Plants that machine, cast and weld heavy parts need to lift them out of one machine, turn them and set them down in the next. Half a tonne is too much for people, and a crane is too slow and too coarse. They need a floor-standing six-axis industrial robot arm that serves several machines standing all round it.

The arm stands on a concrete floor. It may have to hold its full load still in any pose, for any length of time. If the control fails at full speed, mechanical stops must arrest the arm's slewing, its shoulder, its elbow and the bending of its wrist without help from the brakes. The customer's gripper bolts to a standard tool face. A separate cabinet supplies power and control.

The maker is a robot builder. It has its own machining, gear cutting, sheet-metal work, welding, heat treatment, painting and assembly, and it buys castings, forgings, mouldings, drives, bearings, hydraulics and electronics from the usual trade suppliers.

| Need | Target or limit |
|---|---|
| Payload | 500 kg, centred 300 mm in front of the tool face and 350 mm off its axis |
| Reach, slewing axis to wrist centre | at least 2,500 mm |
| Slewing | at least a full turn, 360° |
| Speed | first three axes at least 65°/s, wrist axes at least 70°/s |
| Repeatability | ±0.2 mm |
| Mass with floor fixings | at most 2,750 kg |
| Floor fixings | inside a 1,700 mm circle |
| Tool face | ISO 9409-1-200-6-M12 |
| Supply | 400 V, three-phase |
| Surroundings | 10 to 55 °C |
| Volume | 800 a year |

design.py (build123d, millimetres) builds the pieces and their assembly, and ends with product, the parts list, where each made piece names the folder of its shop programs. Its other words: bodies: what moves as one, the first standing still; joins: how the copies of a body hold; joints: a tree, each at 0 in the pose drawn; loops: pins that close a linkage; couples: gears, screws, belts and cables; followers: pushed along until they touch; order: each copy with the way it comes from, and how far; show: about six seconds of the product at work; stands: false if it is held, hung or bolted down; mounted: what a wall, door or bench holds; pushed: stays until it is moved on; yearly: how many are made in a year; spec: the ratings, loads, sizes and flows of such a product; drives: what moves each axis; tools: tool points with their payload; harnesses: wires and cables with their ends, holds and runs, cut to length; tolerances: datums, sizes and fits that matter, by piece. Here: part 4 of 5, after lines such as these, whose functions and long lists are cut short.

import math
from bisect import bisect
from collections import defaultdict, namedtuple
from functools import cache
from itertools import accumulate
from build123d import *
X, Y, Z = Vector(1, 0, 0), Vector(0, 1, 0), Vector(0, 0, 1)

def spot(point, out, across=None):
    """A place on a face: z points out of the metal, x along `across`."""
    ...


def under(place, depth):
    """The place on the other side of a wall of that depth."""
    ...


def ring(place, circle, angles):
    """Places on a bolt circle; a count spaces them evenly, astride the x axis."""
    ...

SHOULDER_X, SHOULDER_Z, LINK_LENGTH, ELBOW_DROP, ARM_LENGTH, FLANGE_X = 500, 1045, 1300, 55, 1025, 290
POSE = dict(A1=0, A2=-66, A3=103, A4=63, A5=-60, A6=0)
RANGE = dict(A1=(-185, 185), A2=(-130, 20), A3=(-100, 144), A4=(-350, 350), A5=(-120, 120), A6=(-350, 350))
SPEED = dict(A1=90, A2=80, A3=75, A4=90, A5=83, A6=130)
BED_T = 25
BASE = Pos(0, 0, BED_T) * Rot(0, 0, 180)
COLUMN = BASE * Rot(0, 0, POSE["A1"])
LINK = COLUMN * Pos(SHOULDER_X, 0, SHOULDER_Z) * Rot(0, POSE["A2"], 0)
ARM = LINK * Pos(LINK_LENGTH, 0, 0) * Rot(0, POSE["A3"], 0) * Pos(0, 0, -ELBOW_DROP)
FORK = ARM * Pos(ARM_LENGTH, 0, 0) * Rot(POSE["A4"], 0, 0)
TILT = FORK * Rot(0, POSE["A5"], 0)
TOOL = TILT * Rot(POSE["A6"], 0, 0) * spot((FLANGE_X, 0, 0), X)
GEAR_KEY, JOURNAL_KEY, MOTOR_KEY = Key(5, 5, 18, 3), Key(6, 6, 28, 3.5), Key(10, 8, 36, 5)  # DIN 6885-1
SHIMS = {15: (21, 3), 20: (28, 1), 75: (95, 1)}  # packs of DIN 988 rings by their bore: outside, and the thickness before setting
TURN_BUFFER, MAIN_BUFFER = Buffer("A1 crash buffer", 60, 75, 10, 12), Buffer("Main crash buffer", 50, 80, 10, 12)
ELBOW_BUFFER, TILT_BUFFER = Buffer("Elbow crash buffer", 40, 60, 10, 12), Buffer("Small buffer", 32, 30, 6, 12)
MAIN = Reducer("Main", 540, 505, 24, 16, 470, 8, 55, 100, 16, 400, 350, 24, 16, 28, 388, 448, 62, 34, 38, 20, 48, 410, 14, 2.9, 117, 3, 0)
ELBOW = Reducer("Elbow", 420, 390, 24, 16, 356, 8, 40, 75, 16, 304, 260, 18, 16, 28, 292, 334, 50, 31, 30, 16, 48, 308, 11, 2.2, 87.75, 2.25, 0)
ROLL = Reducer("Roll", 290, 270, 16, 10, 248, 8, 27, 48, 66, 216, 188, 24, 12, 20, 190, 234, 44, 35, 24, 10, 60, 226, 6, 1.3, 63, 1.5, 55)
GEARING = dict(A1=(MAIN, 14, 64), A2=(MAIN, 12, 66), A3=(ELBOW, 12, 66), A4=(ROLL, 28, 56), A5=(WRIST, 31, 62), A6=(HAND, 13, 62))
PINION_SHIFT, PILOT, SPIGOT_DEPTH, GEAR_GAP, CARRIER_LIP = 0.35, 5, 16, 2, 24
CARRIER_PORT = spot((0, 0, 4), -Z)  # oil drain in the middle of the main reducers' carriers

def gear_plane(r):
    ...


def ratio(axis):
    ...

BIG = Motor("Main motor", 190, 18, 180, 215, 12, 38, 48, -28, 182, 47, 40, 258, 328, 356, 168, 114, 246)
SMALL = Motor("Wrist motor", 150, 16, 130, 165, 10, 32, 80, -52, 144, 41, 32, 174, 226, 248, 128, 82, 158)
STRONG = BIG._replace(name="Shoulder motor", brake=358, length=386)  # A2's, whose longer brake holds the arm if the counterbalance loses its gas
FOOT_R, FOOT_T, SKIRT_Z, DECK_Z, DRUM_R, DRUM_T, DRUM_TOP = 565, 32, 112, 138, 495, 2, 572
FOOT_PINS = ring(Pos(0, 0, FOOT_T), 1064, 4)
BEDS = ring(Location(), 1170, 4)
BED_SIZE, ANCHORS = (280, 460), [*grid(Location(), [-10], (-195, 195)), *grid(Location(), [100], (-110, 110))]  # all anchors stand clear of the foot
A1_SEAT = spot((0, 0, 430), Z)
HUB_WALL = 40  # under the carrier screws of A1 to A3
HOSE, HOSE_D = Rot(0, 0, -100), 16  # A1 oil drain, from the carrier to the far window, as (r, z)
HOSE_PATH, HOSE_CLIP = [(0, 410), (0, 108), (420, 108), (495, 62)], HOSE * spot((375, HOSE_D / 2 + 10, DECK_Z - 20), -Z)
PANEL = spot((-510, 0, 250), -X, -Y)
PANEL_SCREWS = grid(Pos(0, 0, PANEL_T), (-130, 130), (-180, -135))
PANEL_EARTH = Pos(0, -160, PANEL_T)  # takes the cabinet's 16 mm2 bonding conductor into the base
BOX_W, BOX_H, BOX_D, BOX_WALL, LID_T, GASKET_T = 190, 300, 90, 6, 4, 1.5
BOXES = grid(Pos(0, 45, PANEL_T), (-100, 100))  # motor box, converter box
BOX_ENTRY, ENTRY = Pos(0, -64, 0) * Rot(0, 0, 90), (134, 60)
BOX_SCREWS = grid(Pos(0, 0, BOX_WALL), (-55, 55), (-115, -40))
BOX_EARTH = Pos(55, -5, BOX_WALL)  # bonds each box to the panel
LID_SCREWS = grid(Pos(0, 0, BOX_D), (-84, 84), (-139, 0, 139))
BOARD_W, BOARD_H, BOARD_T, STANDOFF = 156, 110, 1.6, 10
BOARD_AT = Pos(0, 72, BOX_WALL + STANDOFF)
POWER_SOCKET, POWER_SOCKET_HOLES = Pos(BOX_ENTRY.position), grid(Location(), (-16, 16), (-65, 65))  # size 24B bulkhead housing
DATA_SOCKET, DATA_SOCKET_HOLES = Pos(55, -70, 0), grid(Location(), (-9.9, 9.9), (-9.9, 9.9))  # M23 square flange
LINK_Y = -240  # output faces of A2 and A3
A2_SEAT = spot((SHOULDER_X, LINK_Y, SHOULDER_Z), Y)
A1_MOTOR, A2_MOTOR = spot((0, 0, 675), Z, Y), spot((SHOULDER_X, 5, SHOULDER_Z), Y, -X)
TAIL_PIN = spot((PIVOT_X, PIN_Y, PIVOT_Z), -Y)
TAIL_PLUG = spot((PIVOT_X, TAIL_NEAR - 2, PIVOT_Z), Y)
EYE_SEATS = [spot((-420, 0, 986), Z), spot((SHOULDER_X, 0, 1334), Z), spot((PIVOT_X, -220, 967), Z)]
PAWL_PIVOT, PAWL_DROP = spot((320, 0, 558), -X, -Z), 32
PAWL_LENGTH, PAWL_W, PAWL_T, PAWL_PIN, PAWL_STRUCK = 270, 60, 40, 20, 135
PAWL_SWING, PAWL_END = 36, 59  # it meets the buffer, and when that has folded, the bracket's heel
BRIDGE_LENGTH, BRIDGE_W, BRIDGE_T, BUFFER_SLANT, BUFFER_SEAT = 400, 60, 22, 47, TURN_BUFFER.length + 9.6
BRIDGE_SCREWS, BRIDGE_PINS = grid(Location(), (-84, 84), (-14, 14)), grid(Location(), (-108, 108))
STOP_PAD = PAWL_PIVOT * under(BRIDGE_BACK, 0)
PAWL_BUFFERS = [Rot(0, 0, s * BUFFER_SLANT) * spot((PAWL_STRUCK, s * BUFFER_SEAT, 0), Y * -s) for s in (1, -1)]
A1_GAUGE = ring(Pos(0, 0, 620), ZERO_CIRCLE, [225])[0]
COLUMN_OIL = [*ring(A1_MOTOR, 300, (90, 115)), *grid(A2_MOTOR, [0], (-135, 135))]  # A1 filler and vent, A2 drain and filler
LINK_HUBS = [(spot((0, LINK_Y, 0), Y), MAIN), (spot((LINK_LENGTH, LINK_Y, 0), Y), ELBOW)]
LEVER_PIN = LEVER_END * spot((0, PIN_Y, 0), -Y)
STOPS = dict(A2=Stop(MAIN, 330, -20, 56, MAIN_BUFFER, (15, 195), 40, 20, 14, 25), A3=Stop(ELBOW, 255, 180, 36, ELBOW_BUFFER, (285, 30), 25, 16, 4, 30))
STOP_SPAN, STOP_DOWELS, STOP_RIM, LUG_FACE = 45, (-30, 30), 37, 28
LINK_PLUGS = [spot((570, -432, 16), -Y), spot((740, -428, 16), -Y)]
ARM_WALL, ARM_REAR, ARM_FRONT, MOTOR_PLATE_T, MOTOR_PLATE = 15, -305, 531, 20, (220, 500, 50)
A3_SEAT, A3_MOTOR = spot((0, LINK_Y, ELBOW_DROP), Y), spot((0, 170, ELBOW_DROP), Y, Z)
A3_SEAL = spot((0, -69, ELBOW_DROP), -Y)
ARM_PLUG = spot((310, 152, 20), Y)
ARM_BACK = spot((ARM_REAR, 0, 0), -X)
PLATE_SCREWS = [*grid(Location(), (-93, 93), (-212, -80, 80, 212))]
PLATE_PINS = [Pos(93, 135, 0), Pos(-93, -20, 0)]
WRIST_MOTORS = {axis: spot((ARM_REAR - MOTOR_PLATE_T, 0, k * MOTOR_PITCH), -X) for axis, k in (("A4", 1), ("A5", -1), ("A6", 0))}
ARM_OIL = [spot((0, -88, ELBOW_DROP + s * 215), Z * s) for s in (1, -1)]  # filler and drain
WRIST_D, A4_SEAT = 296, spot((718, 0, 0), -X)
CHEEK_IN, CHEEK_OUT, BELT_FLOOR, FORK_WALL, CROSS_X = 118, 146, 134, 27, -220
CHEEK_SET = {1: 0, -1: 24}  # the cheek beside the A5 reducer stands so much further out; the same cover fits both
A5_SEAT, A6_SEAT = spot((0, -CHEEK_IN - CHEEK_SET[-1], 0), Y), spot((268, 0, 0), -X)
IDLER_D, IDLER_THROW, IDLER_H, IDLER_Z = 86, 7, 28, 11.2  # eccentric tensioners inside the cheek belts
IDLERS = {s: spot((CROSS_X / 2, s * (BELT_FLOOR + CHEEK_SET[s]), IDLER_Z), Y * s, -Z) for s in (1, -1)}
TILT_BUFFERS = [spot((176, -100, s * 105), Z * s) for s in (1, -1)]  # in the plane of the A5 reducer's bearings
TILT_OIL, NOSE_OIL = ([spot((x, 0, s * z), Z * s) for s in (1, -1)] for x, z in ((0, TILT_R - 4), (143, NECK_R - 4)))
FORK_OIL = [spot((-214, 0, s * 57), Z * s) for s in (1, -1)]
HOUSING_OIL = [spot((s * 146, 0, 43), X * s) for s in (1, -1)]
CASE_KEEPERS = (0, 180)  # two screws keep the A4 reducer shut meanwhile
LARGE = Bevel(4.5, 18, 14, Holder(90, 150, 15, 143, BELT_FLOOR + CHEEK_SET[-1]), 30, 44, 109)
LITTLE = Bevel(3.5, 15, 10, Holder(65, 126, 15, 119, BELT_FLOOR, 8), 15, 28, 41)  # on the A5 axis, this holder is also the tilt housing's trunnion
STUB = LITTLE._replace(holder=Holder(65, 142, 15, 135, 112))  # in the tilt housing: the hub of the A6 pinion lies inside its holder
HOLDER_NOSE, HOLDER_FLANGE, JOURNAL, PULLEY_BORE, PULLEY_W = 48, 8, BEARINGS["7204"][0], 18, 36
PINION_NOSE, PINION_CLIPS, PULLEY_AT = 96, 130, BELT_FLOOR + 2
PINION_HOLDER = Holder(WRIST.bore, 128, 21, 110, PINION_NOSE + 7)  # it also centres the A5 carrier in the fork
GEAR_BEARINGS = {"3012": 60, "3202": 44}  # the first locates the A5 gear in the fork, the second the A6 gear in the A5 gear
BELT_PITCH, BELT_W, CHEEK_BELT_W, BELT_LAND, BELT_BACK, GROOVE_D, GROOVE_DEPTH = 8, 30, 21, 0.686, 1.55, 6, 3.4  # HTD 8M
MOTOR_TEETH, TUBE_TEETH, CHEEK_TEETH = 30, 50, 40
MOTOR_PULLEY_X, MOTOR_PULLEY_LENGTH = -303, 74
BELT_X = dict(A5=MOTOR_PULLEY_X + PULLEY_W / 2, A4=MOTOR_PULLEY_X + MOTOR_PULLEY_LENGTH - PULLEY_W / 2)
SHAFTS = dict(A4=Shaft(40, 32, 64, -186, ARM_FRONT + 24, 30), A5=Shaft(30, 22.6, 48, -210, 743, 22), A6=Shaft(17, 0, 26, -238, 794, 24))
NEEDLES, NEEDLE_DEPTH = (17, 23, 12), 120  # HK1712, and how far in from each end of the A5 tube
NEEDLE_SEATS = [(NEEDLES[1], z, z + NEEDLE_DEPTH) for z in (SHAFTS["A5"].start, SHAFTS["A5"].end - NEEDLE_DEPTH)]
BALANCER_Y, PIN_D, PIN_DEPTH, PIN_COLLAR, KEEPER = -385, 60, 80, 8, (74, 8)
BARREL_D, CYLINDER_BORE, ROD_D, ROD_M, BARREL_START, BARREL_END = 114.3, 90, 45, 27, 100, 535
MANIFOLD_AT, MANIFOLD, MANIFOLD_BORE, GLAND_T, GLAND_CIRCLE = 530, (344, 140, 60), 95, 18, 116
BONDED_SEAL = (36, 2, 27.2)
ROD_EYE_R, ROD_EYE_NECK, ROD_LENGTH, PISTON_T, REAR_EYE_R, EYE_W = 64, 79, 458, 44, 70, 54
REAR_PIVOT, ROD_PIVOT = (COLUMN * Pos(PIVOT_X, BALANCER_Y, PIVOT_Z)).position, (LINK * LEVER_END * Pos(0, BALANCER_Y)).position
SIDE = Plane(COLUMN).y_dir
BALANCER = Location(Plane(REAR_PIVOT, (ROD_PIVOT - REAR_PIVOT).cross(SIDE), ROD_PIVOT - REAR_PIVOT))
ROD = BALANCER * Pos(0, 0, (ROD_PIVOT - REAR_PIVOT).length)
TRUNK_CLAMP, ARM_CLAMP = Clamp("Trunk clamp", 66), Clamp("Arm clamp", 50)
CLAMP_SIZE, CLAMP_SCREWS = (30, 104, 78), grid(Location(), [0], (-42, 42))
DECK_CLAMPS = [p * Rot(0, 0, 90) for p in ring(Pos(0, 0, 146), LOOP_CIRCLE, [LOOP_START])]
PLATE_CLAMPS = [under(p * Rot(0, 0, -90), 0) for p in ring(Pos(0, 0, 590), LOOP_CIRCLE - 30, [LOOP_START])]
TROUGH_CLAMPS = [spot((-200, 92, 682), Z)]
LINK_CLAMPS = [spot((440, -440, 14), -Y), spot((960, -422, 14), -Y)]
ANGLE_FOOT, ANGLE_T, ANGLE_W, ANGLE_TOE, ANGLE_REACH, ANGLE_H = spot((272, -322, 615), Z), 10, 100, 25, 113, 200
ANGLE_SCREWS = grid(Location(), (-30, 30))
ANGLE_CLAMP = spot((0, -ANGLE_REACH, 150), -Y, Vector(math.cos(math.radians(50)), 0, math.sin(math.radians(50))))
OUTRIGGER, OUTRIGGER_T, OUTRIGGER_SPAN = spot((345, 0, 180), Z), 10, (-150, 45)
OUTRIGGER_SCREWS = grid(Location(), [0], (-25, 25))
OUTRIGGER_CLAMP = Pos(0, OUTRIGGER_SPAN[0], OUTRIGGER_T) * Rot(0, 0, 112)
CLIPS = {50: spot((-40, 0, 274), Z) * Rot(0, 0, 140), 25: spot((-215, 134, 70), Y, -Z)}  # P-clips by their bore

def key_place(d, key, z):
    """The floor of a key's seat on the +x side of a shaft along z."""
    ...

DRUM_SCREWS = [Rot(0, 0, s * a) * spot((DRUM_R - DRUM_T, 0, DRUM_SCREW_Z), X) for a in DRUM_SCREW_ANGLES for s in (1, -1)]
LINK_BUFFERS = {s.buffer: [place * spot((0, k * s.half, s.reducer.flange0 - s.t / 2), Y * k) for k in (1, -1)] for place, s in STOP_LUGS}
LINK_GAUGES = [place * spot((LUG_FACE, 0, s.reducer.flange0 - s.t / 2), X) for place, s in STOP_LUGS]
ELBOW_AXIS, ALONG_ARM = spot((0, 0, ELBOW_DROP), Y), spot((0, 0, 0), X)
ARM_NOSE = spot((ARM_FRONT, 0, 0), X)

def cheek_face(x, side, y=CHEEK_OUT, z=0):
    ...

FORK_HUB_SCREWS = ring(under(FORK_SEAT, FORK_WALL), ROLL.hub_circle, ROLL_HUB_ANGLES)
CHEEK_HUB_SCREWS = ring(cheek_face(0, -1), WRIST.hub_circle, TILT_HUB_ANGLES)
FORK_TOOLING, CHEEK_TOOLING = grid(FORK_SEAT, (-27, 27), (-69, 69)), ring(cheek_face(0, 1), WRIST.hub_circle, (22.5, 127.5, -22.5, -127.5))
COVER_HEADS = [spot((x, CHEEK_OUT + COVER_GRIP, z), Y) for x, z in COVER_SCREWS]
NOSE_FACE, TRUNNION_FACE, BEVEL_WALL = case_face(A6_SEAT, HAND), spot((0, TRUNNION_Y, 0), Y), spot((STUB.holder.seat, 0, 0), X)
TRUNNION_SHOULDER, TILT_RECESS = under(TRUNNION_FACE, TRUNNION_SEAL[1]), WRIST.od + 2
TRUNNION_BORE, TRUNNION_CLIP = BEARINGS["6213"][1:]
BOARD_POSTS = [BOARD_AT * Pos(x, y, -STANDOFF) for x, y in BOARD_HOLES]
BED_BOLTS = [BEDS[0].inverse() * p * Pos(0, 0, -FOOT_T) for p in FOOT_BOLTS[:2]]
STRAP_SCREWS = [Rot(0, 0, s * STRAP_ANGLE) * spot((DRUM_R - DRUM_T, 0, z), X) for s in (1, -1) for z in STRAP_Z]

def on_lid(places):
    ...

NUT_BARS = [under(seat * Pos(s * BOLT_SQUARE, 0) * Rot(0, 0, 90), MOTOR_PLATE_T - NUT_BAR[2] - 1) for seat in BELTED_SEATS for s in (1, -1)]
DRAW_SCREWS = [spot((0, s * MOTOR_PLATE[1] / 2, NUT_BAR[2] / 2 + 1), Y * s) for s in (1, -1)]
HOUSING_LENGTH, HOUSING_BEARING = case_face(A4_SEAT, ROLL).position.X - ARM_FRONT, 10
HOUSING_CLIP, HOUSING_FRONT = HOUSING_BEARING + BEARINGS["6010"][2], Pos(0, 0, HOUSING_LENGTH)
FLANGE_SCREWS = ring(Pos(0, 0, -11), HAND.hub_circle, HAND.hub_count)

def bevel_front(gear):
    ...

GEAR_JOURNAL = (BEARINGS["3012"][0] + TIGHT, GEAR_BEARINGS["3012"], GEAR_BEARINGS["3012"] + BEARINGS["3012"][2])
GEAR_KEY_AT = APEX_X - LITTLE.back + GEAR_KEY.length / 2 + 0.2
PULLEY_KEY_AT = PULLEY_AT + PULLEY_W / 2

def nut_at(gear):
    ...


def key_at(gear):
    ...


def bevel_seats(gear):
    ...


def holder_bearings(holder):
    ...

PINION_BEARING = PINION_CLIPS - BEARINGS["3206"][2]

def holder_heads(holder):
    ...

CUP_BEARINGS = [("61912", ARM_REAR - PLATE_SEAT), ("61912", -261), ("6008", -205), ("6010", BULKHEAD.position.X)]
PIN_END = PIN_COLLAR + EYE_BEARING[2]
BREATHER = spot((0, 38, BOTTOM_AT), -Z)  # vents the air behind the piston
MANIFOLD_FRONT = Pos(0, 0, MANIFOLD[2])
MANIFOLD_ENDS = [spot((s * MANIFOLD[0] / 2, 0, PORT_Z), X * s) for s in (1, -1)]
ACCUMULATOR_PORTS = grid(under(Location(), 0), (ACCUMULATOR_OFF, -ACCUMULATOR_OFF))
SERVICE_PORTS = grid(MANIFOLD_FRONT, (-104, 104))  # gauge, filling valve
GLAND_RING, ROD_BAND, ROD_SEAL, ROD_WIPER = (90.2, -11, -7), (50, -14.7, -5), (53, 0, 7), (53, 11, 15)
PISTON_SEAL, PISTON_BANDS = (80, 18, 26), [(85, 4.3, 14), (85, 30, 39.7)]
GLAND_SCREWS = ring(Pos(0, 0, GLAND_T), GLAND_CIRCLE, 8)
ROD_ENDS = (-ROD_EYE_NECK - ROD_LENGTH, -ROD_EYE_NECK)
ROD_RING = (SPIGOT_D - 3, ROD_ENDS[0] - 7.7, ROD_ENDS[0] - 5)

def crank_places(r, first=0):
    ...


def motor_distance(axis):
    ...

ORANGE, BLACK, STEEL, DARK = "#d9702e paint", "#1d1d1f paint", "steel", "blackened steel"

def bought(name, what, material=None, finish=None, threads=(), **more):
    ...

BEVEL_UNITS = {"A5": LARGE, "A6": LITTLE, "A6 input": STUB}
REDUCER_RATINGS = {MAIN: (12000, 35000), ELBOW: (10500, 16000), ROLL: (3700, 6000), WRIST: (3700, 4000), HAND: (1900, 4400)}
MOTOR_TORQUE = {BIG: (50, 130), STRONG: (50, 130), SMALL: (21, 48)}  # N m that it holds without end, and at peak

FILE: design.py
bought("Motor power plug", "heavy-duty hood plug 24B, six modules of 6 pins, 690 V 40 A", "aluminium", "grey paint", grams=640)
bought("Data socket", "circular connector M23, 12 pins, square flange, 60 V 7 A", "brass", "nickel", grams=55)
bought("Data plug", "circular plug M23, 12 pins, 60 V 7 A", "brass", "nickel", grams=110)


# ==== Where each copy stands, on which body, and in which order it goes in

PLACES, BODIES, JOINS, JOINTS, COUPLES, DRIVES = defaultdict(list), defaultdict(list), [], [], [], []
MOTOR_FRAMES = {}


def way(frame, axis=Z):
    return (frame * Pos(axis)).position - frame.position


def put(piece, on, *places):
    """Copies of a piece on a body; gives their names."""
    names = [f"{piece}-{len(PLACES[piece]) + k + 1}" for k in range(len(places))]
    PLACES[piece] += places
    BODIES[on] += names
    return names


def step(names, direction=None, travel=0):
    return [{"put": names, "from": direction, "travel": travel} if travel else {"put": names}]


def group(name, steps, direction, travel):
    return [{"group": name, "steps": steps}, *step([f"@{name}"], direction, travel)]


def join(names, host, how="press"):
    JOINS.extend([name, host, how] for name in names)
    return names


def fit(piece, on, places, travel, into=None):
    """Steps that bring copies in along their own z; they are pressed `into` a copy, if one is named."""
    batches = defaultdict(list)
    for name, place in zip(put(piece, on, *places), places):
        batches[tuple(round(v, 6) for v in way(place))] += join([name], into) if into else [name]
    return [s for direction, names in batches.items() for s in step(names, direction, travel)]


def screws(m, length, on, frame, places, lift=0, travel=0):
    """Cap screws of class 12.9; from M6 up they are set with thread lock, which also seals them."""
    name = f"Screw M{m}x{length}"
    bought(name, f"ISO4762 M{m}x{length}", "steel", DARK)
    return fit(name, on, [frame * p * Pos(0, 0, lift) for p in places], travel or length + 3)


def hinge(name, on, frame, moves=None, axis=Z, **more):
    JOINTS.append({"name": name, "type": "hinge", "on": on, "moves": moves or name, "at": frame.position, "axis": way(frame, axis), **more})


def couple(follows, drive, between, **how):
    COUPLES.append({"follows": follows, "drive": drive, "between": between, **how})


def bearing(size, place, housing, rotor, seat=None, shaft=None):
    """Both rings of a bearing, on the bodies `housing` and `rotor`. A ring is pressed in the `seat` or on the `shaft` that is named; any other slides, between shoulders, clips or nuts."""
    outer, inner = put(f"Bearing {size} outer ring", housing, place), put(f"Bearing {size} inner ring", rotor, place)
    return (join(outer, seat) if seat else outer) + (join(inner, shaft) if shaft else inner)


def circlip(d, on, place, host, travel):
    return step(join(put(f"Circlip {d}", on, place), host, "snap"), way(place), travel)


def dowels(d, length, on, places, into):
    """Hardened m6 dowels, driven flush into reamed holes."""
    name = f"Dowel {d}x{length}"
    bought(name, f"hardened dowel pin {d} m6 x {length}, steel, ISO 8734", "steel", STEEL)
    return fit(name, on, [p * Pos(0, 0, -length) for p in places], length + 3, into)


def pulley_key(on, frame, shaft, at=PULLEY_KEY_AT):
    return fit("Journal key", on, [frame * key_place(PULLEY_BORE, JOURNAL_KEY, at)], 6, shaft)


def input_frame(axis, frame, sign):
    return frame * Rot(0, 0, sign * POSE[axis] * ratio(axis))

def reducer(axis, frame, case, carrier, sign):
    """The parts of a reducer, less its pinion, and their motion; against its case the carrier turns by `sign` times the axis."""
    r, name, angle = GEARING[axis][0], GEARING[axis][0].name + " reducer", sign * POSE[axis]
    hub, crank = frame * Rot(0, 0, angle), Rot(0, 0, -r.pins * angle)
    races = [under(Pos(0, 0, r.plate), 0), Pos(0, 0, r.plate + 2 * r.disc)]
    fixed = put(f"{name} case", case, frame) + put(f"{name} ring pins", case, frame) + put(f"{name} seal", case, frame * Pos(0, 0, r.lip + 0.5)) + put(f"{name} bearing outer ring", case, *(frame * p for p in races))
    fixed += put(f"{name} O-ring", case, frame * Pos(0, 0, r.flange1 + SPIGOT_DEPTH / 2))
    turning = [n for part in ("carrier", "hold flange", "crank bearings") for n in put(f"{name} {part}", carrier, hub)] + put(f"{name} bearing inner ring", carrier, *(hub * p for p in races))
    cranks, others = [], []
    for k, place in enumerate(crank_places(r), 1):
        cranks += put(f"{axis} reducer crankshaft", f"{axis} crank {k}", hub * place * crank)
        hinge(f"{axis} crank {k}", carrier, hub * place * Pos(0, 0, r.plate))
    for k in (0, 1):
        centre = hub * Pos((crank * Pos((1 - 2 * k) * r.throw, 0, r.plate + k * r.disc)).position)
        others += put(f"{name} cycloid disc", f"{axis} disc {k + 1}", centre * Rot(0, 0, 180 * k)) + put(f"{name} needle cages", f"{axis} disc {k + 1}", centre)
        hinge(f"{axis} disc {k + 1}", f"{axis} crank 1", centre * Pos(r.cranks, 0, r.disc / 2))
        couple(f"{axis} disc {k + 1}", axis, [others[-2], fixed[1]], ratio=sign * r.pins, unit=True)
    couple(f"{axis} crank 1", axis, [others[0], fixed[1]], ratio=-sign * r.pins, unit=True)
    for k in (1, 2):
        couple(f"{axis} crank {k + 1}", f"{axis} crank 1", [cranks[k], others[1]], ratio=1, unit=True)
    if axis != "A5":
        pinion = put(f"{axis} input pinion", f"{axis} input", input_frame(axis, frame, sign))
        hinge(f"{axis} input", case, frame * Pos(0, 0, gear_plane(r)))
        couple(f"{axis} input", axis, [pinion[0], cranks[0]], ratio=sign * ratio(axis), unit=True)
    return fixed + turning + cranks + others


def motor(axis, m, frame, on, rotor_frame, rotor_on, gearing, hub=(), travel=110):
    """Steps that fit a motor with its key, and with the `hub` that its shaft carries."""
    fixed = [n for part in ("housing", "stator", "bearings", "brake", "resolver") for n in put(f"{m.name} {part}", on, frame)]
    fixed += [] if m is SMALL else put(f"{m.name} O-ring", on, frame * Pos(0, 0, -2.65))
    rotor = put(f"{m.name} rotor", rotor_on, rotor_frame)
    steps = step(fixed + rotor) + fit("Motor key", rotor_on, [rotor_frame * key_place(m.shaft, MOTOR_KEY, m.key)], 10, rotor[0])
    steps += step(join(hub or [f"{axis} input pinion-1"], rotor[0]), -way(frame), 100)
    rated, peak = (min(round(0.9 * t * gearing, -2), k * REDUCER_RATINGS[GEARING[axis][0]][0]) for t, k in zip(MOTOR_TORQUE[m], (1, 2.5)))
    DRIVES.append({"joint": axis, "by": [fixed[1], rotor[0]], "rated": rated, "peak": peak, "speed": SPEED[axis], "brake": True, **({"with": "A4"} if axis in ("A5", "A6") else {})})
    MOTOR_FRAMES[axis] = (fixed[0], m, frame)
    return group(f"{axis} motor", steps, way(frame), travel) + screws(m.m, 40 if axis == "A3" else 35, on, frame, ring(Location(), m.circle, 4), m.flange)


def clamps(clamp, on, frame, places):
    return fit(clamp.name, on, [frame * p for p in places], 20) + screws(8, 90, on, frame, [p * s for p in places for s in CLAMP_SCREWS], CLAMP_SIZE[2])


def case_screws(axis, frame, on, long):
    """The case screws of A2 or A3; twelve `long` ones also hold the stop blocks."""
    s = STOPS[axis]
    r, heads = s.reducer, frame * under(Location(), -s.reducer.flange0)
    angles = [(k + 0.5) * 360 / r.case_count for k in range(r.case_count)]
    covered = [a for a in angles if any(abs((middle + a + 180) % 360 - 180) < STOP_SPAN for middle in s.blocks)]
    blocks = put(f"{axis} stop block", on, under(heads * Rot(0, 0, -s.blocks[0]), -s.t), heads * Rot(0, 0, -s.blocks[1]))
    steps = screws(r.case_m, 70, on, heads, ring(Location(), r.case_circle, [a for a in angles if a not in covered])) + step(blocks, way(heads), 60)
    bought(f"{axis} diamond pin", f"locating pin with flats, {s.dowel} x {2 * s.t}, hardened", "steel", STEEL)
    for block, middle in zip(blocks, s.blocks):
        first, second = ring(heads * Rot(0, 0, -middle) * Pos(0, 0, s.t), r.case_circle, STOP_DOWELS)
        pin = put(f"{axis} diamond pin", on, under(second * Rot(0, 0, 90 - STOP_DOWELS[1]), 0))
        steps += dowels(s.dowel, 2 * s.t, on, [first], block) + step(join(pin, block), way(heads), 2 * s.t + 3)
    return steps + screws(r.case_m, long, on, heads, ring(Location(), r.case_circle, covered), s.t)


def hub_screws(r, on, frame):
    return screws(r.hub_m, 60, on, frame, ring(under(Location(), HUB_WALL), r.hub_circle, r.hub_count))


def fit_base():
    steps = step(put("Bed plate", "base", *(BASE * p for p in BEDS)))
    for pin, place, plate in zip(("Foot dowel", "Flatted pin"), FOOT_PINS[::2], ("Bed plate-1", "Bed plate-3")):
        steps += fit(pin, "base", [BASE * place * Pos(0, 0, -FOOT_T - 24)], 40, plate)
    pedestal = step(put("Base", "base", BASE)) + clamps(TRUNK_CLAMP, "base", BASE, DECK_CLAMPS) + fit_column() + hub_screws(MAIN, "base", BASE * A1_SEAT)
    pedestal += group("drain", step(put("Drain hose", "base", BASE * HOSE)) + [{"put": put(f"P-clip {HOSE_D}", "base", BASE * HOSE_CLIP), "along": "Drain hose-1"}], -Z, 450)
    pedestal += screws(6, 12, "base", BASE, [HOSE_CLIP], 2)
    steps += group("pedestal", pedestal, Z, 100)

    def lowered(piece, bed, places, lift):
        return [{"put": put(piece, "base", *(BASE * bed * p * Pos(0, 0, lift) for p in places)), "path": [Z * 100, way(BASE * bed, X) * 400]}]
    for bed in BEDS:
        steps += lowered("Foot washer", bed, BED_BOLTS, FOOT_T) + lowered("Foot bolt", bed, BED_BOLTS, FOOT_T + 4)
    # With the plates bolted to it, the base is levelled on mortar; the floor is then drilled through the plates, and the anchors are bonded in. The floor is left out
    for bed in BEDS:
        steps += lowered("Anchor stud", bed, ANCHORS, -BED_T) + lowered("Anchor washer", bed, ANCHORS, 0) + lowered("Anchor nut", bed, ANCHORS, 3)
    return steps


def fit_column():
    pivot, column = COLUMN * PAWL_PIVOT, put("Rotating column", "column", COLUMN)
    steps = step(column) + clamps(TRUNK_CLAMP, "column", COLUMN, PLATE_CLAMPS + TROUGH_CLAMPS)
    # The base's post swings the pawl, either way round, onto a buffer, which takes the 13 kJ of full speed over 18 degrees without the brake.
    # The pawl then lies on the bracket's heel, and its end still hangs 30 below the top of the post
    hinge("trailing stop", "column", pivot, range=[-PAWL_SWING, PAWL_SWING])
    bracket, heads = put("Trailing stop bracket", "column", pivot), COLUMN * STOP_PAD * Pos(0, 0, BRIDGE_T)
    stop = step(bracket) + step(put("Trailing stop", "trailing stop", pivot * Pos(0, 0, -PAWL_T / 2)), -Z, 120) + dowels(PAWL_PIN, BRIDGE_W, "column", [pivot * Pos(0, 0, BRIDGE_W / 2)], bracket[0])
    steps += group("A1 stop", stop, -Z, 80) + dowels(PAWL_PIN, 40, "column", [heads * p for p in BRIDGE_PINS], bracket[0]) + screws(12, 40, "column", heads, BRIDGE_SCREWS)
    steps += fit(TURN_BUFFER.name, "column", [pivot * p for p in PAWL_BUFFERS], 20) + fit("Long gauge cartridge", "column", [COLUMN * A1_GAUGE], 170)
    steps += fit("Balancer pin", "column", [COLUMN * TAIL_PIN], 70, column[0]) + fit("Core plug", "column", [COLUMN * TAIL_PLUG], 20, column[0])
    steps += fit("Eye bolt", "column", [COLUMN * EYE_SEATS[0]], 50) + fit("Thread plug", "column", [COLUMN * p for p in EYE_SEATS[1:]], 25) + fit("Oil plug", "column", [COLUMN * p for p in COLUMN_OIL], 20)
    steps += step(reducer("A1", COLUMN * A1_SEAT, "column", "base", -1), -Z, 260) + screws(16, 70, "column", COLUMN, ring(under(A1_SEAT, -MAIN.flange0), MAIN.case_circle, MAIN.case_count))
    return group("column", steps, Z, 200)


def fit_shoulder():
    steps = motor("A1", BIG, COLUMN * A1_MOTOR, "column", input_frame("A1", COLUMN * A1_SEAT, -1) * Pos(0, 0, motor_distance("A1")), "A1 input", ratio("A1"), travel=520)
    steps += step(reducer("A2", COLUMN * A2_SEAT, "column", "link arm", 1), -SIDE, 160) + case_screws("A2", COLUMN * A2_SEAT, "column", 110)
    steps += fit("Oil plug", "link arm", [COLUMN * A2_SEAT * CARRIER_PORT], 20)
    steps += motor("A2", STRONG, COLUMN * A2_MOTOR, "column", input_frame("A2", COLUMN * A2_SEAT, 1) * Pos(0, 0, motor_distance("A2")), "A2 input", ratio("A2"), travel=420)
    steps += fit("Shoulder cable bracket", "column", [COLUMN * ANGLE_FOOT], 20) + screws(10, 25, "column", COLUMN * ANGLE_FOOT, ANGLE_SCREWS, ANGLE_T)
    return steps + clamps(ARM_CLAMP, "column", COLUMN * ANGLE_FOOT, [ANGLE_CLAMP])


def fit_link_arm():
    link = put("Link arm", "link arm", LINK)
    steps = step(link) + fit("Balancer pin", "link arm", [LINK * LEVER_PIN], 70, link[0]) + fit("Core plug", "link arm", [LINK * p for p in LINK_PLUGS], 20, link[0])
    for buffer, places in LINK_BUFFERS.items():
        steps += fit(buffer.name, "link arm", [LINK * p for p in places], 20)
    steps += fit("Gauge cartridge", "link arm", [LINK * p for p in LINK_GAUGES], 65) + clamps(ARM_CLAMP, "link arm", LINK, LINK_CLAMPS)
    return group("link arm", steps, -SIDE, 90) + hub_screws(MAIN, "link arm", LINK * LINK_HUBS[0][0])


# The three nested shafts and the bevel shafts, each turned so that its teeth mesh
CHEEK_PHASE = 180 / CHEEK_TEETH
APEX = FORK * Pos(CROSS_X, 0, 0)
BEVEL_GEARS = dict(A5=APEX * spot((0, 0, 0), -X) * Rot(0, 0, 7.5 * 360 / LARGE.teeth - CHEEK_PHASE), A6=APEX * spot((0, 0, 0), -X) * Rot(0, 0, -CHEEK_PHASE))
SHAFT_FRAMES = {axis: Location(Plane(ARM.position, way(frame, X), way(ARM, X))) for axis, frame in dict(BEVEL_GEARS, A4=input_frame("A4", ARM * A4_SEAT, -1)).items()}
SHAFT_NAMES = dict(A4=("A4 drive tube", "A4 input"), A5=("A5 drive tube", "A5 tube"), A6=("A6 drive shaft", "A6 shaft"))


def drive_shaft(axis):
    return put(*SHAFT_NAMES[axis], SHAFT_FRAMES[axis])


def fit_forearm():
    arm = put("Forearm", "forearm", ARM)
    steps = step(arm) + fit("Shaft seal 55x72x8", "forearm", [ARM * A3_SEAL * Pos(0, 0, -8)], 110, arm[0]) + fit("Core plug", "forearm", [ARM * ARM_PLUG], 20, arm[0])
    steps += fit("Oil plug", "forearm", [ARM * p for p in ARM_OIL], 20) + fit("Plate dowel", "forearm", [ARM * ARM_BACK * p * Pos(0, 0, -15) for p in PLATE_PINS], 20, arm[0])
    steps += step(reducer("A3", ARM * A3_SEAT, "forearm", "link arm", -1), -SIDE, 350) + case_screws("A3", ARM * A3_SEAT, "forearm", 100)
    steps = group("forearm", steps, SIDE, 120) + hub_screws(ELBOW, "link arm", LINK * LINK_HUBS[1][0])
    steps += motor("A3", BIG, ARM * A3_MOTOR, "forearm", input_frame("A3", ARM * A3_SEAT, -1) * Pos(0, 0, motor_distance("A3")), "A3 input", ratio("A3"), travel=300)
    steps += fit("Elbow cable bracket", "forearm", [ARM * OUTRIGGER], 20) + screws(10, 35, "forearm", ARM * OUTRIGGER, OUTRIGGER_SCREWS, OUTRIGGER_T)
    steps += clamps(ARM_CLAMP, "forearm", ARM * OUTRIGGER, [OUTRIGGER_CLAMP])
    for bore, place in CLIPS.items():
        steps += fit(f"P-clip {bore}", "forearm", [ARM * place], 20) + screws(6, 12, "forearm", ARM, [place], 2)
    return steps + fit("Wrist stud", "forearm", ring(ARM * ARM_NOSE, ROLL.case_circle, ROLL.case_count), 30)


def wrist_input():
    """The A4 reducer on its housing, with the A4 tube in its pinion."""
    nose, forward, pinion = ARM * ARM_NOSE, way(ARM, X), "A4 input pinion-1"
    housing, unit = put("Wrist input housing", "forearm", nose), reducer("A4", ARM * A4_SEAT, "forearm", "fork", -1)
    shaft = step([pinion]) + step(bearing("6010", nose * Pos(0, 0, HOUSING_BEARING), "forearm", "A4 input", shaft=pinion), -forward, 60)
    shaft += step(join(put("Shaft seal 30x37x4", "A4 input", SHAFT_FRAMES["A4"] * Pos(0, 0, SHAFTS["A4"].end + 2)), pinion), -forward, 60) + step(join(drive_shaft("A4"), pinion), -forward, 60)
    steps = step(housing) + step(join(put("Shaft seal 50x68x8", "forearm", nose * Pos(0, 0, -6)), housing[0]), -forward, 20) + fit("Oil plug", "forearm", [nose * p for p in HOUSING_OIL], 20)
    steps += group("A4 tube", shaft, forward, 880) + circlip(80, "forearm", nose * Pos(0, 0, HOUSING_CLIP), housing[0], 90) + step(unit, forward, 90)
    return steps + screws(6, 35, "forearm", ARM, ring(under(A4_SEAT, -ROLL.flange0), ROLL.case_circle, CASE_KEEPERS))


def inner_shafts():
    """The A5 tube and the A6 shaft with their gears; shims on both sides of the A5 gear's bearing set its mesh, and shims behind the A6 gear set that one's."""
    forward, outer, inner = way(ARM, X), BEVEL_GEARS["A5"], BEVEL_GEARS["A6"]
    hinge("A5 tube", "fork", outer)
    hinge("A6 shaft", "fork", inner)
    gear, sleeve, shaft = put("A5 bevel gear", "A5 tube", outer), drive_shaft("A5"), drive_shaft("A6")
    steps = step(sleeve)
    for place in (under(SHAFT_FRAMES["A5"], -NEEDLE_SEATS[0][2]), SHAFT_FRAMES["A5"] * Pos(0, 0, NEEDLE_SEATS[1][1])):
        steps += fit("Needle bearing", "A5 tube", [place], NEEDLE_DEPTH + 5, sleeve[0])
    steps += fit("Shaft seal 17x23x3", "A5 tube", [SHAFT_FRAMES["A5"] * Pos(0, 0, SHAFTS["A5"].end - 3.5)], 10, sleeve[0])
    head = step(gear) + fit("Shim ring 75", "fork", [outer * Pos(0, 0, GEAR_JOURNAL[1] - SHIMS[75][1])], 60)
    head += step(bearing("3012", outer * Pos(0, 0, GEAR_JOURNAL[1]), "fork", "A5 tube", shaft=gear[0]), -forward, 60)
    steps += group("A5 gear", head, forward, 60)
    join(gear, sleeve[0])
    steps += group("A6 shaft", step(shaft) + step(bearing("3202", inner * Pos(0, 0, GEAR_BEARINGS["3202"]), "A5 tube", "A6 shaft", shaft=shaft[0]), forward, 60), forward, 1030)
    steps += circlip(35, "A5 tube", under(outer, -GEAR_BEARINGS["3202"]), gear[0], 40) + fit("Shim ring 15", "A6 shaft", [under(inner, -GEAR_BEARINGS["3202"])], 40)
    steps += fit("Gear key", "A6 shaft", [SHAFT_FRAMES["A6"] * key_place(LITTLE.bore, GEAR_KEY, GEAR_KEY_AT)], 0, shaft[0])
    steps[-1]["path"] = [way(inner, X) * 4, forward * 40]
    steps += step(join(put("A6 bevel gear", "A6 shaft", inner), shaft[0]), forward, 40) + fit("Shaft nut M12", "A6 shaft", [under(inner, -bevel_front(LITTLE))], 15)
    return group("inner shafts", steps + fit("Shim ring 75", "fork", [outer * Pos(0, 0, GEAR_JOURNAL[2])], 970), forward, 980)


def bevel_unit(name, frame, on, rotor):
    """A bevel shaft with its shims, bearings, nut and seal in a holder, built aside and screwed in."""
    gear, out = BEVEL_UNITS[name], way(frame[0])
    holder, shaft = put(f"{name} bearing holder", on, frame[0]), put(f"{name} bevel shaft", rotor, frame[1])
    front, rear = (bearing("7204", frame[0] * Pos(0, 0, z), on, rotor, shaft=tight) for z, tight in zip(holder_bearings(gear.holder), (shaft[0], None)))
    head = step(shaft) + fit("Shim ring 20", rotor, [frame[1] * Pos(0, 0, bevel_seats(gear)[0][1])], 155) + step(front, out, 155)
    steps = step(holder) + step(put(f"{name[:2]} holder O-ring", on, frame[0] * Pos(0, 0, gear.holder.ring)), -out, 100) + group(f"{rotor} head", head, -out, 155)
    steps += step(rear, out, 75) + fit("Shaft nut M20", rotor, [frame[1] * Pos(0, 0, nut_at(gear))], 60)
    steps += step(join(put("Shaft seal 18x47x7", on, under(frame[0], -gear.holder.seal)), holder[0]), out, 55) + pulley_key(rotor, frame[1], shaft[0], key_at(gear))
    if gear is STUB:
        steps[-1] = {"put": steps[-1]["put"], "path": [way(frame[1], X) * 4, out * 40]}
        steps += step(join(["A6 input pinion-1"], shaft[0]), out, 60)
    return group(f"{rotor} unit", steps, out, 210) + screws(6, 16, on, frame[0], holder_heads(gear.holder))


def pinion_unit(frame):
    """The A5 pinion in a double-row bearing; a shoulder and a circlip hold each ring."""
    out, holder, shaft = way(frame), put("Pinion bearing holder", "fork", frame), put("A5 pinion shaft", "A5 input", frame)
    clips = frame * Pos(0, 0, PINION_CLIPS)
    steps = step(holder) + step(put("Pinion holder O-ring", "fork", frame * Pos(0, 0, PINION_HOLDER.ring)), -out, 25)
    steps += step(bearing("3206", frame * Pos(0, 0, PINION_BEARING), "fork", "A5 input", shaft=shaft[0]), out, 35) + circlip(62, "fork", clips, holder[0], 10)
    steps += fit("Shaft seal 36x62x7", "fork", [under(frame, -PINION_HOLDER.seal)], 10, holder[0]) + step(shaft, -out, 90) + circlip(30, "A5 input", clips, shaft[0], 45)
    return group("A5 pinion", steps + pulley_key("A5 input", frame, shaft[0]), out, 145) + fit("Pinion holder screw", "fork", [frame * p for p in holder_heads(PINION_HOLDER)], 15)


def turned_by(frame, angle):
    return frame, frame * Rot(0, 0, angle)


def fit_wrist():
    """The wrist is built, set and filled on the bench, and goes on to the forearm as one unit."""
    fork, forward, across, nose = put("Wrist fork", "fork", FORK), way(FORK, X), way(FORK, Y), way(TILT, X)
    # The fork's face is set on the A4 carrier with liquid sealant: the bevel gears share that reducer's oil
    steps = wrist_input() + inner_shafts() + step(fork, forward, 100) + screws(12, 45, "fork", FORK, FORK_HUB_SCREWS) + fit("Oil plug", "fork", [FORK * p for p in FORK_OIL], 20)

    tilt = put("Tilt housing", "tilt", TILT)
    unit = step(tilt) + step(bearing("6213", TILT * TRUNNION_SHOULDER, "tilt", "fork", seat=tilt[0]), -across, 240)
    unit += circlip(TRUNNION_BORE, "tilt", TILT * TRUNNION_SHOULDER * Pos(0, 0, TRUNNION_CLIP), tilt[0], 220) + bevel_unit("A6 input", turned_by(TILT * ALONG_ARM, 0), "tilt", "A6 input")
    for axis, seat, carrier, out in (("A5", A5_SEAT, "fork", -across), ("A6", A6_SEAT, "flange", nose)):
        r = GEARING[axis][0]
        unit += step(reducer(axis, TILT * seat, "tilt", carrier, -1), out, 110) + screws(r.case_m, 35, "tilt", TILT, ring(under(seat, -r.flange0), r.case_circle, r.case_count))
    unit += step(put("Tool flange", "flange", TOOL), nose, 20) + screws(10, 25, "flange", TOOL, FLANGE_SCREWS)
    unit += step(join(put("Shaft seal 65x90x10", "tilt", TILT * under(TRUNNION_FACE, 0)), tilt[0]), across, 20)
    unit += fit(TILT_BUFFER.name, "tilt", [TILT * p for p in TILT_BUFFERS], 16) + fit("Oil plug", "tilt", [TILT * p for p in TILT_OIL + NOSE_OIL], 20)
    steps += group("tilt housing", unit, forward, 340)

    # Of the two holders on the A5 axis, one is the tilt housing's trunnion and the other its carrier's pilot; the carrier is screwed on after them
    sides = {s: FORK * cheek_face(0, s, 0) for s in (1, -1)}
    crosses = {s: turned_by(APEX * spot((0, 0, 0), Y * s), CHEEK_PHASE) for s in (1, -1)}
    hinge("A6 tilt shaft", "tilt", sides[1])  # it runs in the fork's holder, on the same axis as the housing whose bevel gear it meets
    hinge("A6 cross shaft", "fork", crosses[1][0])
    hinge("A5 input", "fork", sides[-1])
    hinge("A5 cross shaft", "fork", crosses[-1][0])
    steps += bevel_unit("A6", turned_by(sides[1], 0), "fork", "A6 tilt shaft") + bevel_unit("A6", crosses[1], "fork", "A6 cross shaft") + bevel_unit("A5", crosses[-1], "fork", "A5 cross shaft")
    steps += pinion_unit(sides[-1]) + screws(12, 45, "fork", FORK, CHEEK_HUB_SCREWS) + screws(8, 20, "fork", FORK, CHEEK_TOOLING)

    # The rollers are set to 850 N a strand on A5 and 520 on A6, by the span's note; the motors' peak pulls 1570 and 940 N, so no strand goes slack
    for s, axis, front, shafts in ((-1, "A5", "A5 input", ("A5 pinion shaft-1", "A5 bevel shaft-1")), (1, "A6", "A6 tilt shaft", ("A6 bevel shaft-1", "A6 bevel shaft-2"))):
        pulleys = join(put("Cheek pulley", front, sides[s] * Pos(0, 0, PULLEY_AT)), shafts[0]) + join(put("Cheek pulley", f"{axis} cross shaft", crosses[s][1] * Pos(0, 0, PULLEY_AT + CHEEK_SET[s])), shafts[1])
        belt = put("Cheek belt", "fork", sides[s] * Pos(0, 0, PULLEY_AT + 3 + CHEEK_BELT_W / 2) * Rot(0, 0, 180))
        couple(f"{axis} cross shaft", front, pulleys[::-1], belt=belt[0])
        cover = FORK * Rot(90 - 90 * s, 0, 0) * Pos(0, CHEEK_SET[s], 0)
        steps += group(f"{axis} belt drive", step(pulleys) + step(belt, across * s, 50), across * s, 50)
        steps += fit("Tension roller", "fork", [FORK * IDLERS[s]], 45) + screws(8, 40, "fork", FORK, [IDLERS[s]], IDLER_H)
        steps += step(put("Cheek cover", "fork", cover), across * s, 50) + screws(6, 25, "fork", cover, COVER_HEADS)
    _, driving, driven = GEARING["A5"]
    couple("A5 input", "A5 crank 1", ["A5 pinion shaft-1", "A5 reducer crankshaft-1"], ratio=driven / driving)
    couple("A5 tube", "A5 cross shaft", ["A5 bevel gear-1", "A5 bevel shaft-1"], ratio=-1)
    couple("A6 tilt shaft", "A6 input", ["A6 bevel shaft-1", "A6 input bevel shaft-1"], ratio=1)
    couple("A6 shaft", "A6 cross shaft", ["A6 bevel gear-1", "A6 bevel shaft-2"], ratio=-1)
    nuts = ring(ARM * under(A4_SEAT, -ROLL.flange0), ROLL.case_circle, ROLL.case_count)
    return group("wrist", steps, forward, 960) + [{"put": put("Wrist nut", "forearm", p), "path": [forward * 11, way(p, X) * 40]} for p in nuts]


def meshed(axis):
    """A tube's pulley, on that tooth of its spline at which a groove stands upright to take the belt."""
    count = SHAFTS[axis].teeth
    places = [SHAFT_FRAMES[axis] * Rot(0, 0, 360 * k / count) for k in range(count)]
    return max(places, key=lambda p: math.cos(TUBE_TEETH * math.radians(way(p, X).get_angle(way(ARM)))))


def fit_wrist_motors():
    """Pulleys, belts and motors are put on the plate on the bench, belts slack; the unit is plugged on to the wrist's shafts.

    Each draw screw then gets 1.4 N m, which gives 700 N a strand, before its motor is screwed tight.
    The brake pulls 940 N and the motor's peak 1260, so no strand goes slack.
    """
    forward, plate, frame = way(ARM, X), ARM * ARM_BACK, ARM * ALONG_ARM
    steps = step(put("Motor plate", "forearm", plate)) + fit("Nut bar", "forearm", [plate * p for p in NUT_BARS], 15)
    bearings = dict(A5=zip(CUP_BEARINGS, ("forearm", "A4 input", "A4 input")), A4=[(CUP_BEARINGS[3], "forearm")])
    for axis, gearing in (("A5", ratio("A5") - 1), ("A4", ratio("A4"))):
        seat, height, on = ARM * WRIST_MOTORS[axis], WRIST_MOTORS[axis].position.Z, SHAFT_NAMES[axis][1]
        place = spot((MOTOR_PULLEY_X, 0, height), X, Z) if axis == "A5" else spot((MOTOR_PULLEY_X + MOTOR_PULLEY_LENGTH, 0, height), -X, Z)
        pulley, belt = put("Motor pulley", f"{axis} rotor", ARM * place), put("Motor belt", "forearm", ARM * spot((BELT_X[axis], 0, height), X, Z * -height))
        cup = put(f"{axis} tube pulley", on, meshed(axis))
        hinge(f"{axis} rotor", "forearm", seat)
        couple(f"{axis} rotor", on, pulley + cup, belt=belt[0])
        rings = [s for (size, z), housing in bearings[axis] for s in step(bearing(size, frame * Pos(0, 0, z), housing, on, shaft=cup[0]), forward if z > BELT_X[axis] else -forward, 80)]
        steps += group(f"{axis} pulley", step(cup) + rings, forward, 90)
        steps += motor(axis, SMALL, seat, "forearm", seat * Rot(0, 0, -90), f"{axis} rotor", gearing * TUBE_TEETH / MOTOR_TEETH, pulley) + step(belt, forward, 120)
    rotor = under(SHAFT_FRAMES["A6"], MOTOR_PLATE_T - ARM_REAR)
    steps += motor("A6", SMALL, ARM * WRIST_MOTORS["A6"], "forearm", rotor, "A6 shaft", ratio("A6"), put("Shaft coupling", "A6 shaft", SHAFT_FRAMES["A6"]), 130)
    return group("wrist motors", steps, -forward, 200) + screws(10, 40, "forearm", plate, PLATE_SCREWS, MOTOR_PLATE_T, 300) + screws(5, 40, "forearm", plate, DRAW_SCREWS)

def fit_counterbalance():
    """The two bladders get 100 bar of nitrogen, and the oil is then pumped to 112 bar with the link arm upright, which leaves 7.2 l of gas.

    The ring of the piston, 48 cm2, then pulls with 53 kN. Its stroke of 1.7 l gives 149 bar if slow, 177 if fast, and 204 if fast
    at 55 C after filling at 20 C: two thirds of the burst disc's 315 bar. The balance is set at the temperature of the site.
    It takes 15.3 of the 25.4 kN m at full reach, with the load at its rated centre. Loaded or empty, the A2 drive is left with 11.4 at most.
    """
    along, length = way(BALANCER), (ROD_PIVOT - REAR_PIVOT).length
    block, piston_place = BALANCER * Pos(0, 0, MANIFOLD_AT), ROD * Pos(0, 0, ROD_ENDS[0] - PISTON_T)
    front = block * MANIFOLD_FRONT
    hinge("balancer pivot", "column", BALANCER, "cylinder", Y, range=[-25, 25])
    stroke = [BARREL_START + 4 + PISTON_T - ROD_ENDS[0] - length, MANIFOLD_AT + MANIFOLD[2] - GLAND_T - ROD_ENDS[0] - length]
    JOINTS.append({"name": "balancer stroke", "type": "slide", "on": "cylinder", "moves": "piston rod", "at": front.position, "axis": along, "range": stroke})
    # Eye, bottom, barrel and manifold are MAG welded
    steps = step(put("Cylinder barrel", "cylinder", BALANCER)) + step(join(put("Cylinder bottom", "cylinder", BALANCER), "Cylinder barrel-1", "weld"), -along, 20)
    steps += step(join(put("Rear eye", "cylinder", BALANCER * spot((0, 0, 0), Y, Z)), "Cylinder bottom-1", "weld"), -along, 20)
    steps += step(join(put("Manifold", "cylinder", block), "Cylinder barrel-1", "weld"), along, 20)
    # Piston and eye are screwed against the rod's shoulders with thread lock
    rod = step(put("Piston rod", "piston rod", ROD)) + step(put("Rod O-ring", "piston rod", ROD * Pos(0, 0, sum(ROD_RING[1:]) / 2)), -along, 50) + step(put("Piston", "piston rod", piston_place), -along, 50)
    rod += step(put("Piston seal", "piston rod", piston_place * Pos(0, 0, PISTON_SEAL[1])), -along, 40)
    # The guide bands are split, and spring into their grooves
    for (_, z, _), side in zip(PISTON_BANDS, (-1, 1)):
        rod += step(join(put("Piston band", "piston rod", piston_place * Pos(0, 0, z + 0.1)), "Piston-1", "snap"), along * side, 530)
    gland = step(put("Gland", "cylinder", front)) + fit("Rod seal", "cylinder", [front * Pos(0, 0, ROD_SEAL[1])], 30) + fit("Rod wiper", "cylinder", [front * Pos(0, 0, ROD_WIPER[1])], 20)
    gland += step(join(put("Rod band", "cylinder", front * Pos(0, 0, ROD_BAND[1] + 0.1)), "Gland-1", "snap"), -along, 20)
    gland += step(put("Gland O-ring", "cylinder", front * Pos(0, 0, sum(GLAND_RING[1:]) / 2)), -along, 20)
    steps += group("piston", rod, along, 420) + group("gland", gland, along, 180) + screws(10, 35, "cylinder", front, GLAND_SCREWS)
    steps += step(put("Rod eye", "piston rod", ROD * spot((0, 0, 0), Y, -Z)), along, 40) + fit("Breather", "cylinder", [BALANCER * BREATHER], 12)
    steps += fit("Bonded seal", "cylinder", [block * p for p in ACCUMULATOR_PORTS], 10) + fit("Accumulator", "cylinder", [block * p * Pos(0, 0, BONDED_SEAL[1]) for p in ACCUMULATOR_PORTS], 25)
    steps += fit("Pressure gauge", "cylinder", [block * SERVICE_PORTS[0]], 20) + fit("Filling valve", "cylinder", [block * SERVICE_PORTS[1]], 20)
    steps += fit("Oil plug", "cylinder", [block * MANIFOLD_ENDS[0]], 20) + fit("Burst disc", "cylinder", [block * MANIFOLD_ENDS[1]], 20)
    pins = [("column", COLUMN * TAIL_PIN, "cylinder", "Rear eye-1"), ("link arm", LINK * LEVER_PIN, "piston rod", "Rod eye-1")]
    for on, place, moves, eye in pins:
        steps += step(bearing("SL045012", place * Pos(0, 0, PIN_COLLAR), moves, on, seat=eye), -SIDE, 60)
    steps = group("counterbalance", steps, -SIDE, 250)
    for on, place, *_ in pins:
        steps += fit("Keeper plate", on, [place * Pos(0, 0, PIN_END)], 20) + screws(12, 160, on, place, [Pos(0, 0, PIN_END)], KEEPER[1])
    return steps


BOX_FRAMES = [BASE * PANEL * box for box in BOXES]
LID_FRAMES = [box * Pos(0, 0, BOX_D + GASKET_T) for box in BOX_FRAMES]


def fit_boxes():
    panel, out = BASE * PANEL, way(BASE * PANEL)
    steps = step(put("Connection panel", "base", panel)) + fit("Connection box", "base", BOX_FRAMES, 20)
    for k, box in enumerate(BOX_FRAMES, 1):
        steps += screws(6, 12, "base", box, BOX_SCREWS) + fit("Earth screw", "base", [box * BOX_EARTH], 15) + step(join(put("Grommet", "base", box * BOX_ENTRY), f"Connection box-{k}"), -out, 25)
    steps += fit("Standoff", "base", [BOX_FRAMES[1] * p for p in BOARD_POSTS], 10) + fit("Resolver converter board", "base", [BOX_FRAMES[1] * BOARD_AT], 90)
    steps += screws(3, 8, "base", BOX_FRAMES[1], BOARD_POSTS, STANDOFF + BOARD_T)
    steps = group("connection panel", steps, out, 80) + screws(10, 20, "base", panel, PANEL_SCREWS)
    steps += fit("Earth washer", "base", [panel * PANEL_EARTH], 10) + screws(8, 20, "base", panel, [PANEL_EARTH], 1.4) + fit("Lid gasket", "base", [box * Pos(0, 0, BOX_D) for box in BOX_FRAMES], 10)
    lids = (("Motor box lid", "Motor power", POWER_SOCKET, POWER_SOCKET_HOLES, 4), ("Converter box lid", "Data", DATA_SOCKET, DATA_SOCKET_HOLES, 3))
    for frame, (name, kind, place, holes, m) in zip(LID_FRAMES, lids):
        socket = frame * place * Pos(0, 0, LID_T)
        unit = step(put(name, "base", frame)) + fit(f"{kind} socket", "base", [socket], 20) + screws(m, 8, "base", socket, holes, m)
        steps += group(name.lower(), unit, out, 45) + screws(6, 16, "base", frame, on_lid(LID_SCREWS)) + fit(f"{kind} plug", "base", [socket], 25, f"{kind} socket-1")
    return steps


def fit_drum():
    """The halves go on last, over the harness; each carries one strap, and slides in slantwise behind the panel."""
    steps = []
    for hand, side, turn in (("Right", -1, 0), ("Left", 1, 180)):
        frame = BASE * Rot(0, 0, turn)
        half = step(put(f"{hand} drum half", "base", BASE)) + step(put("Seam strap", "base", frame), -way(frame, X), 20) + fit("Drum screw", "base", [frame * p * Pos(0, 0, DRUM_T) for p in STRAP_SCREWS[2:]], 15)
        steps += group(f"{hand.lower()} drum half", half, way(BASE * Rot(0, 0, side * 68), X), 800)
    places = [*DRUM_SCREWS, *(Rot(0, 0, turn) * p for turn in (0, 180) for p in STRAP_SCREWS[:2])]
    return steps + fit("Drum screw", "base", [BASE * p * Pos(0, 0, DRUM_T) for p in places], 15)


LINKS = ["base", "column", "link arm", "forearm", "fork", "tilt", "flange"]
for (axis, (low, high)), on, moves, (frame, about) in zip(RANGE.items(), LINKS, LINKS[1:], (
        (COLUMN * A1_SEAT, Z), (LINK * Pos(0, LINK_Y, 0), Y), (LINK * Pos(LINK_LENGTH, LINK_Y, 0), Y), (FORK, X), (TILT, Y), (TOOL, Z))):
    hinge(axis, on, frame, moves, about, range=[low - POSE[axis], high - POSE[axis]])
ORDER = fit_base() + fit_shoulder() + fit_link_arm() + fit_forearm() + fit_wrist() + fit_wrist_motors() + fit_counterbalance() + fit_boxes() + fit_drum()


# ==== Wiring
# Rails, all from the cabinet, whose two-channel stop circuit cuts the amplifiers and drops the brakes:
#   400 V three-phase, one servo amplifier an axis, 28 A (A1 to A3) or 12 A (A4 to A6) without end: motor cable from the power socket to the motor
#   protective earth: a core to each motor, a lead to the motor box, and a screw of its own on the base
#   24 V, one brake output an axis, 2 A on A2 and 1.3 A on the others: two cores of the same motor cable
#   24 V, 0.3 A, and RS-422: data socket to the converter board, which makes 12 V and 3.3 V
#   resolver and KTY84 of each motor: resolver cable to the board's sockets J1 to J6

DATA_PINS = ("+24V", "TX_P", "RX_P", "GND", "TX_N", "RX_N")


def resolver_nets(axis):
    """Four twisted pairs, each across the socket's two rows; pin 5 takes the screen to the board's ground, and so to the box."""
    return ("EXC_P", f"{axis}_SIN_P", f"{axis}_COS_P", f"{axis}_KTY", "GND", "EXC_N", f"{axis}_SIN_N", f"{axis}_COS_N", "GND")


def via(frame, *points):
    return [(frame * Pos(p)).position for p in points]


def plug(on, kind, place, **more):
    return {"on": on, "by": kind, "at": place.position, "out": way(place), "row": way(place, X), **more}


def held(piece, k, eye=Pos(0, 0, CLAMP_SIZE[2] / 2)):
    place = PLACES[piece][k - 1] * eye
    return {"by": f"{piece}-{k}", "at": place.position, "along": way(place, X)}


def breakout(frame, point, along):
    return {"at": via(frame, point)[0], "along": way(frame, Vector(along).normalized())}
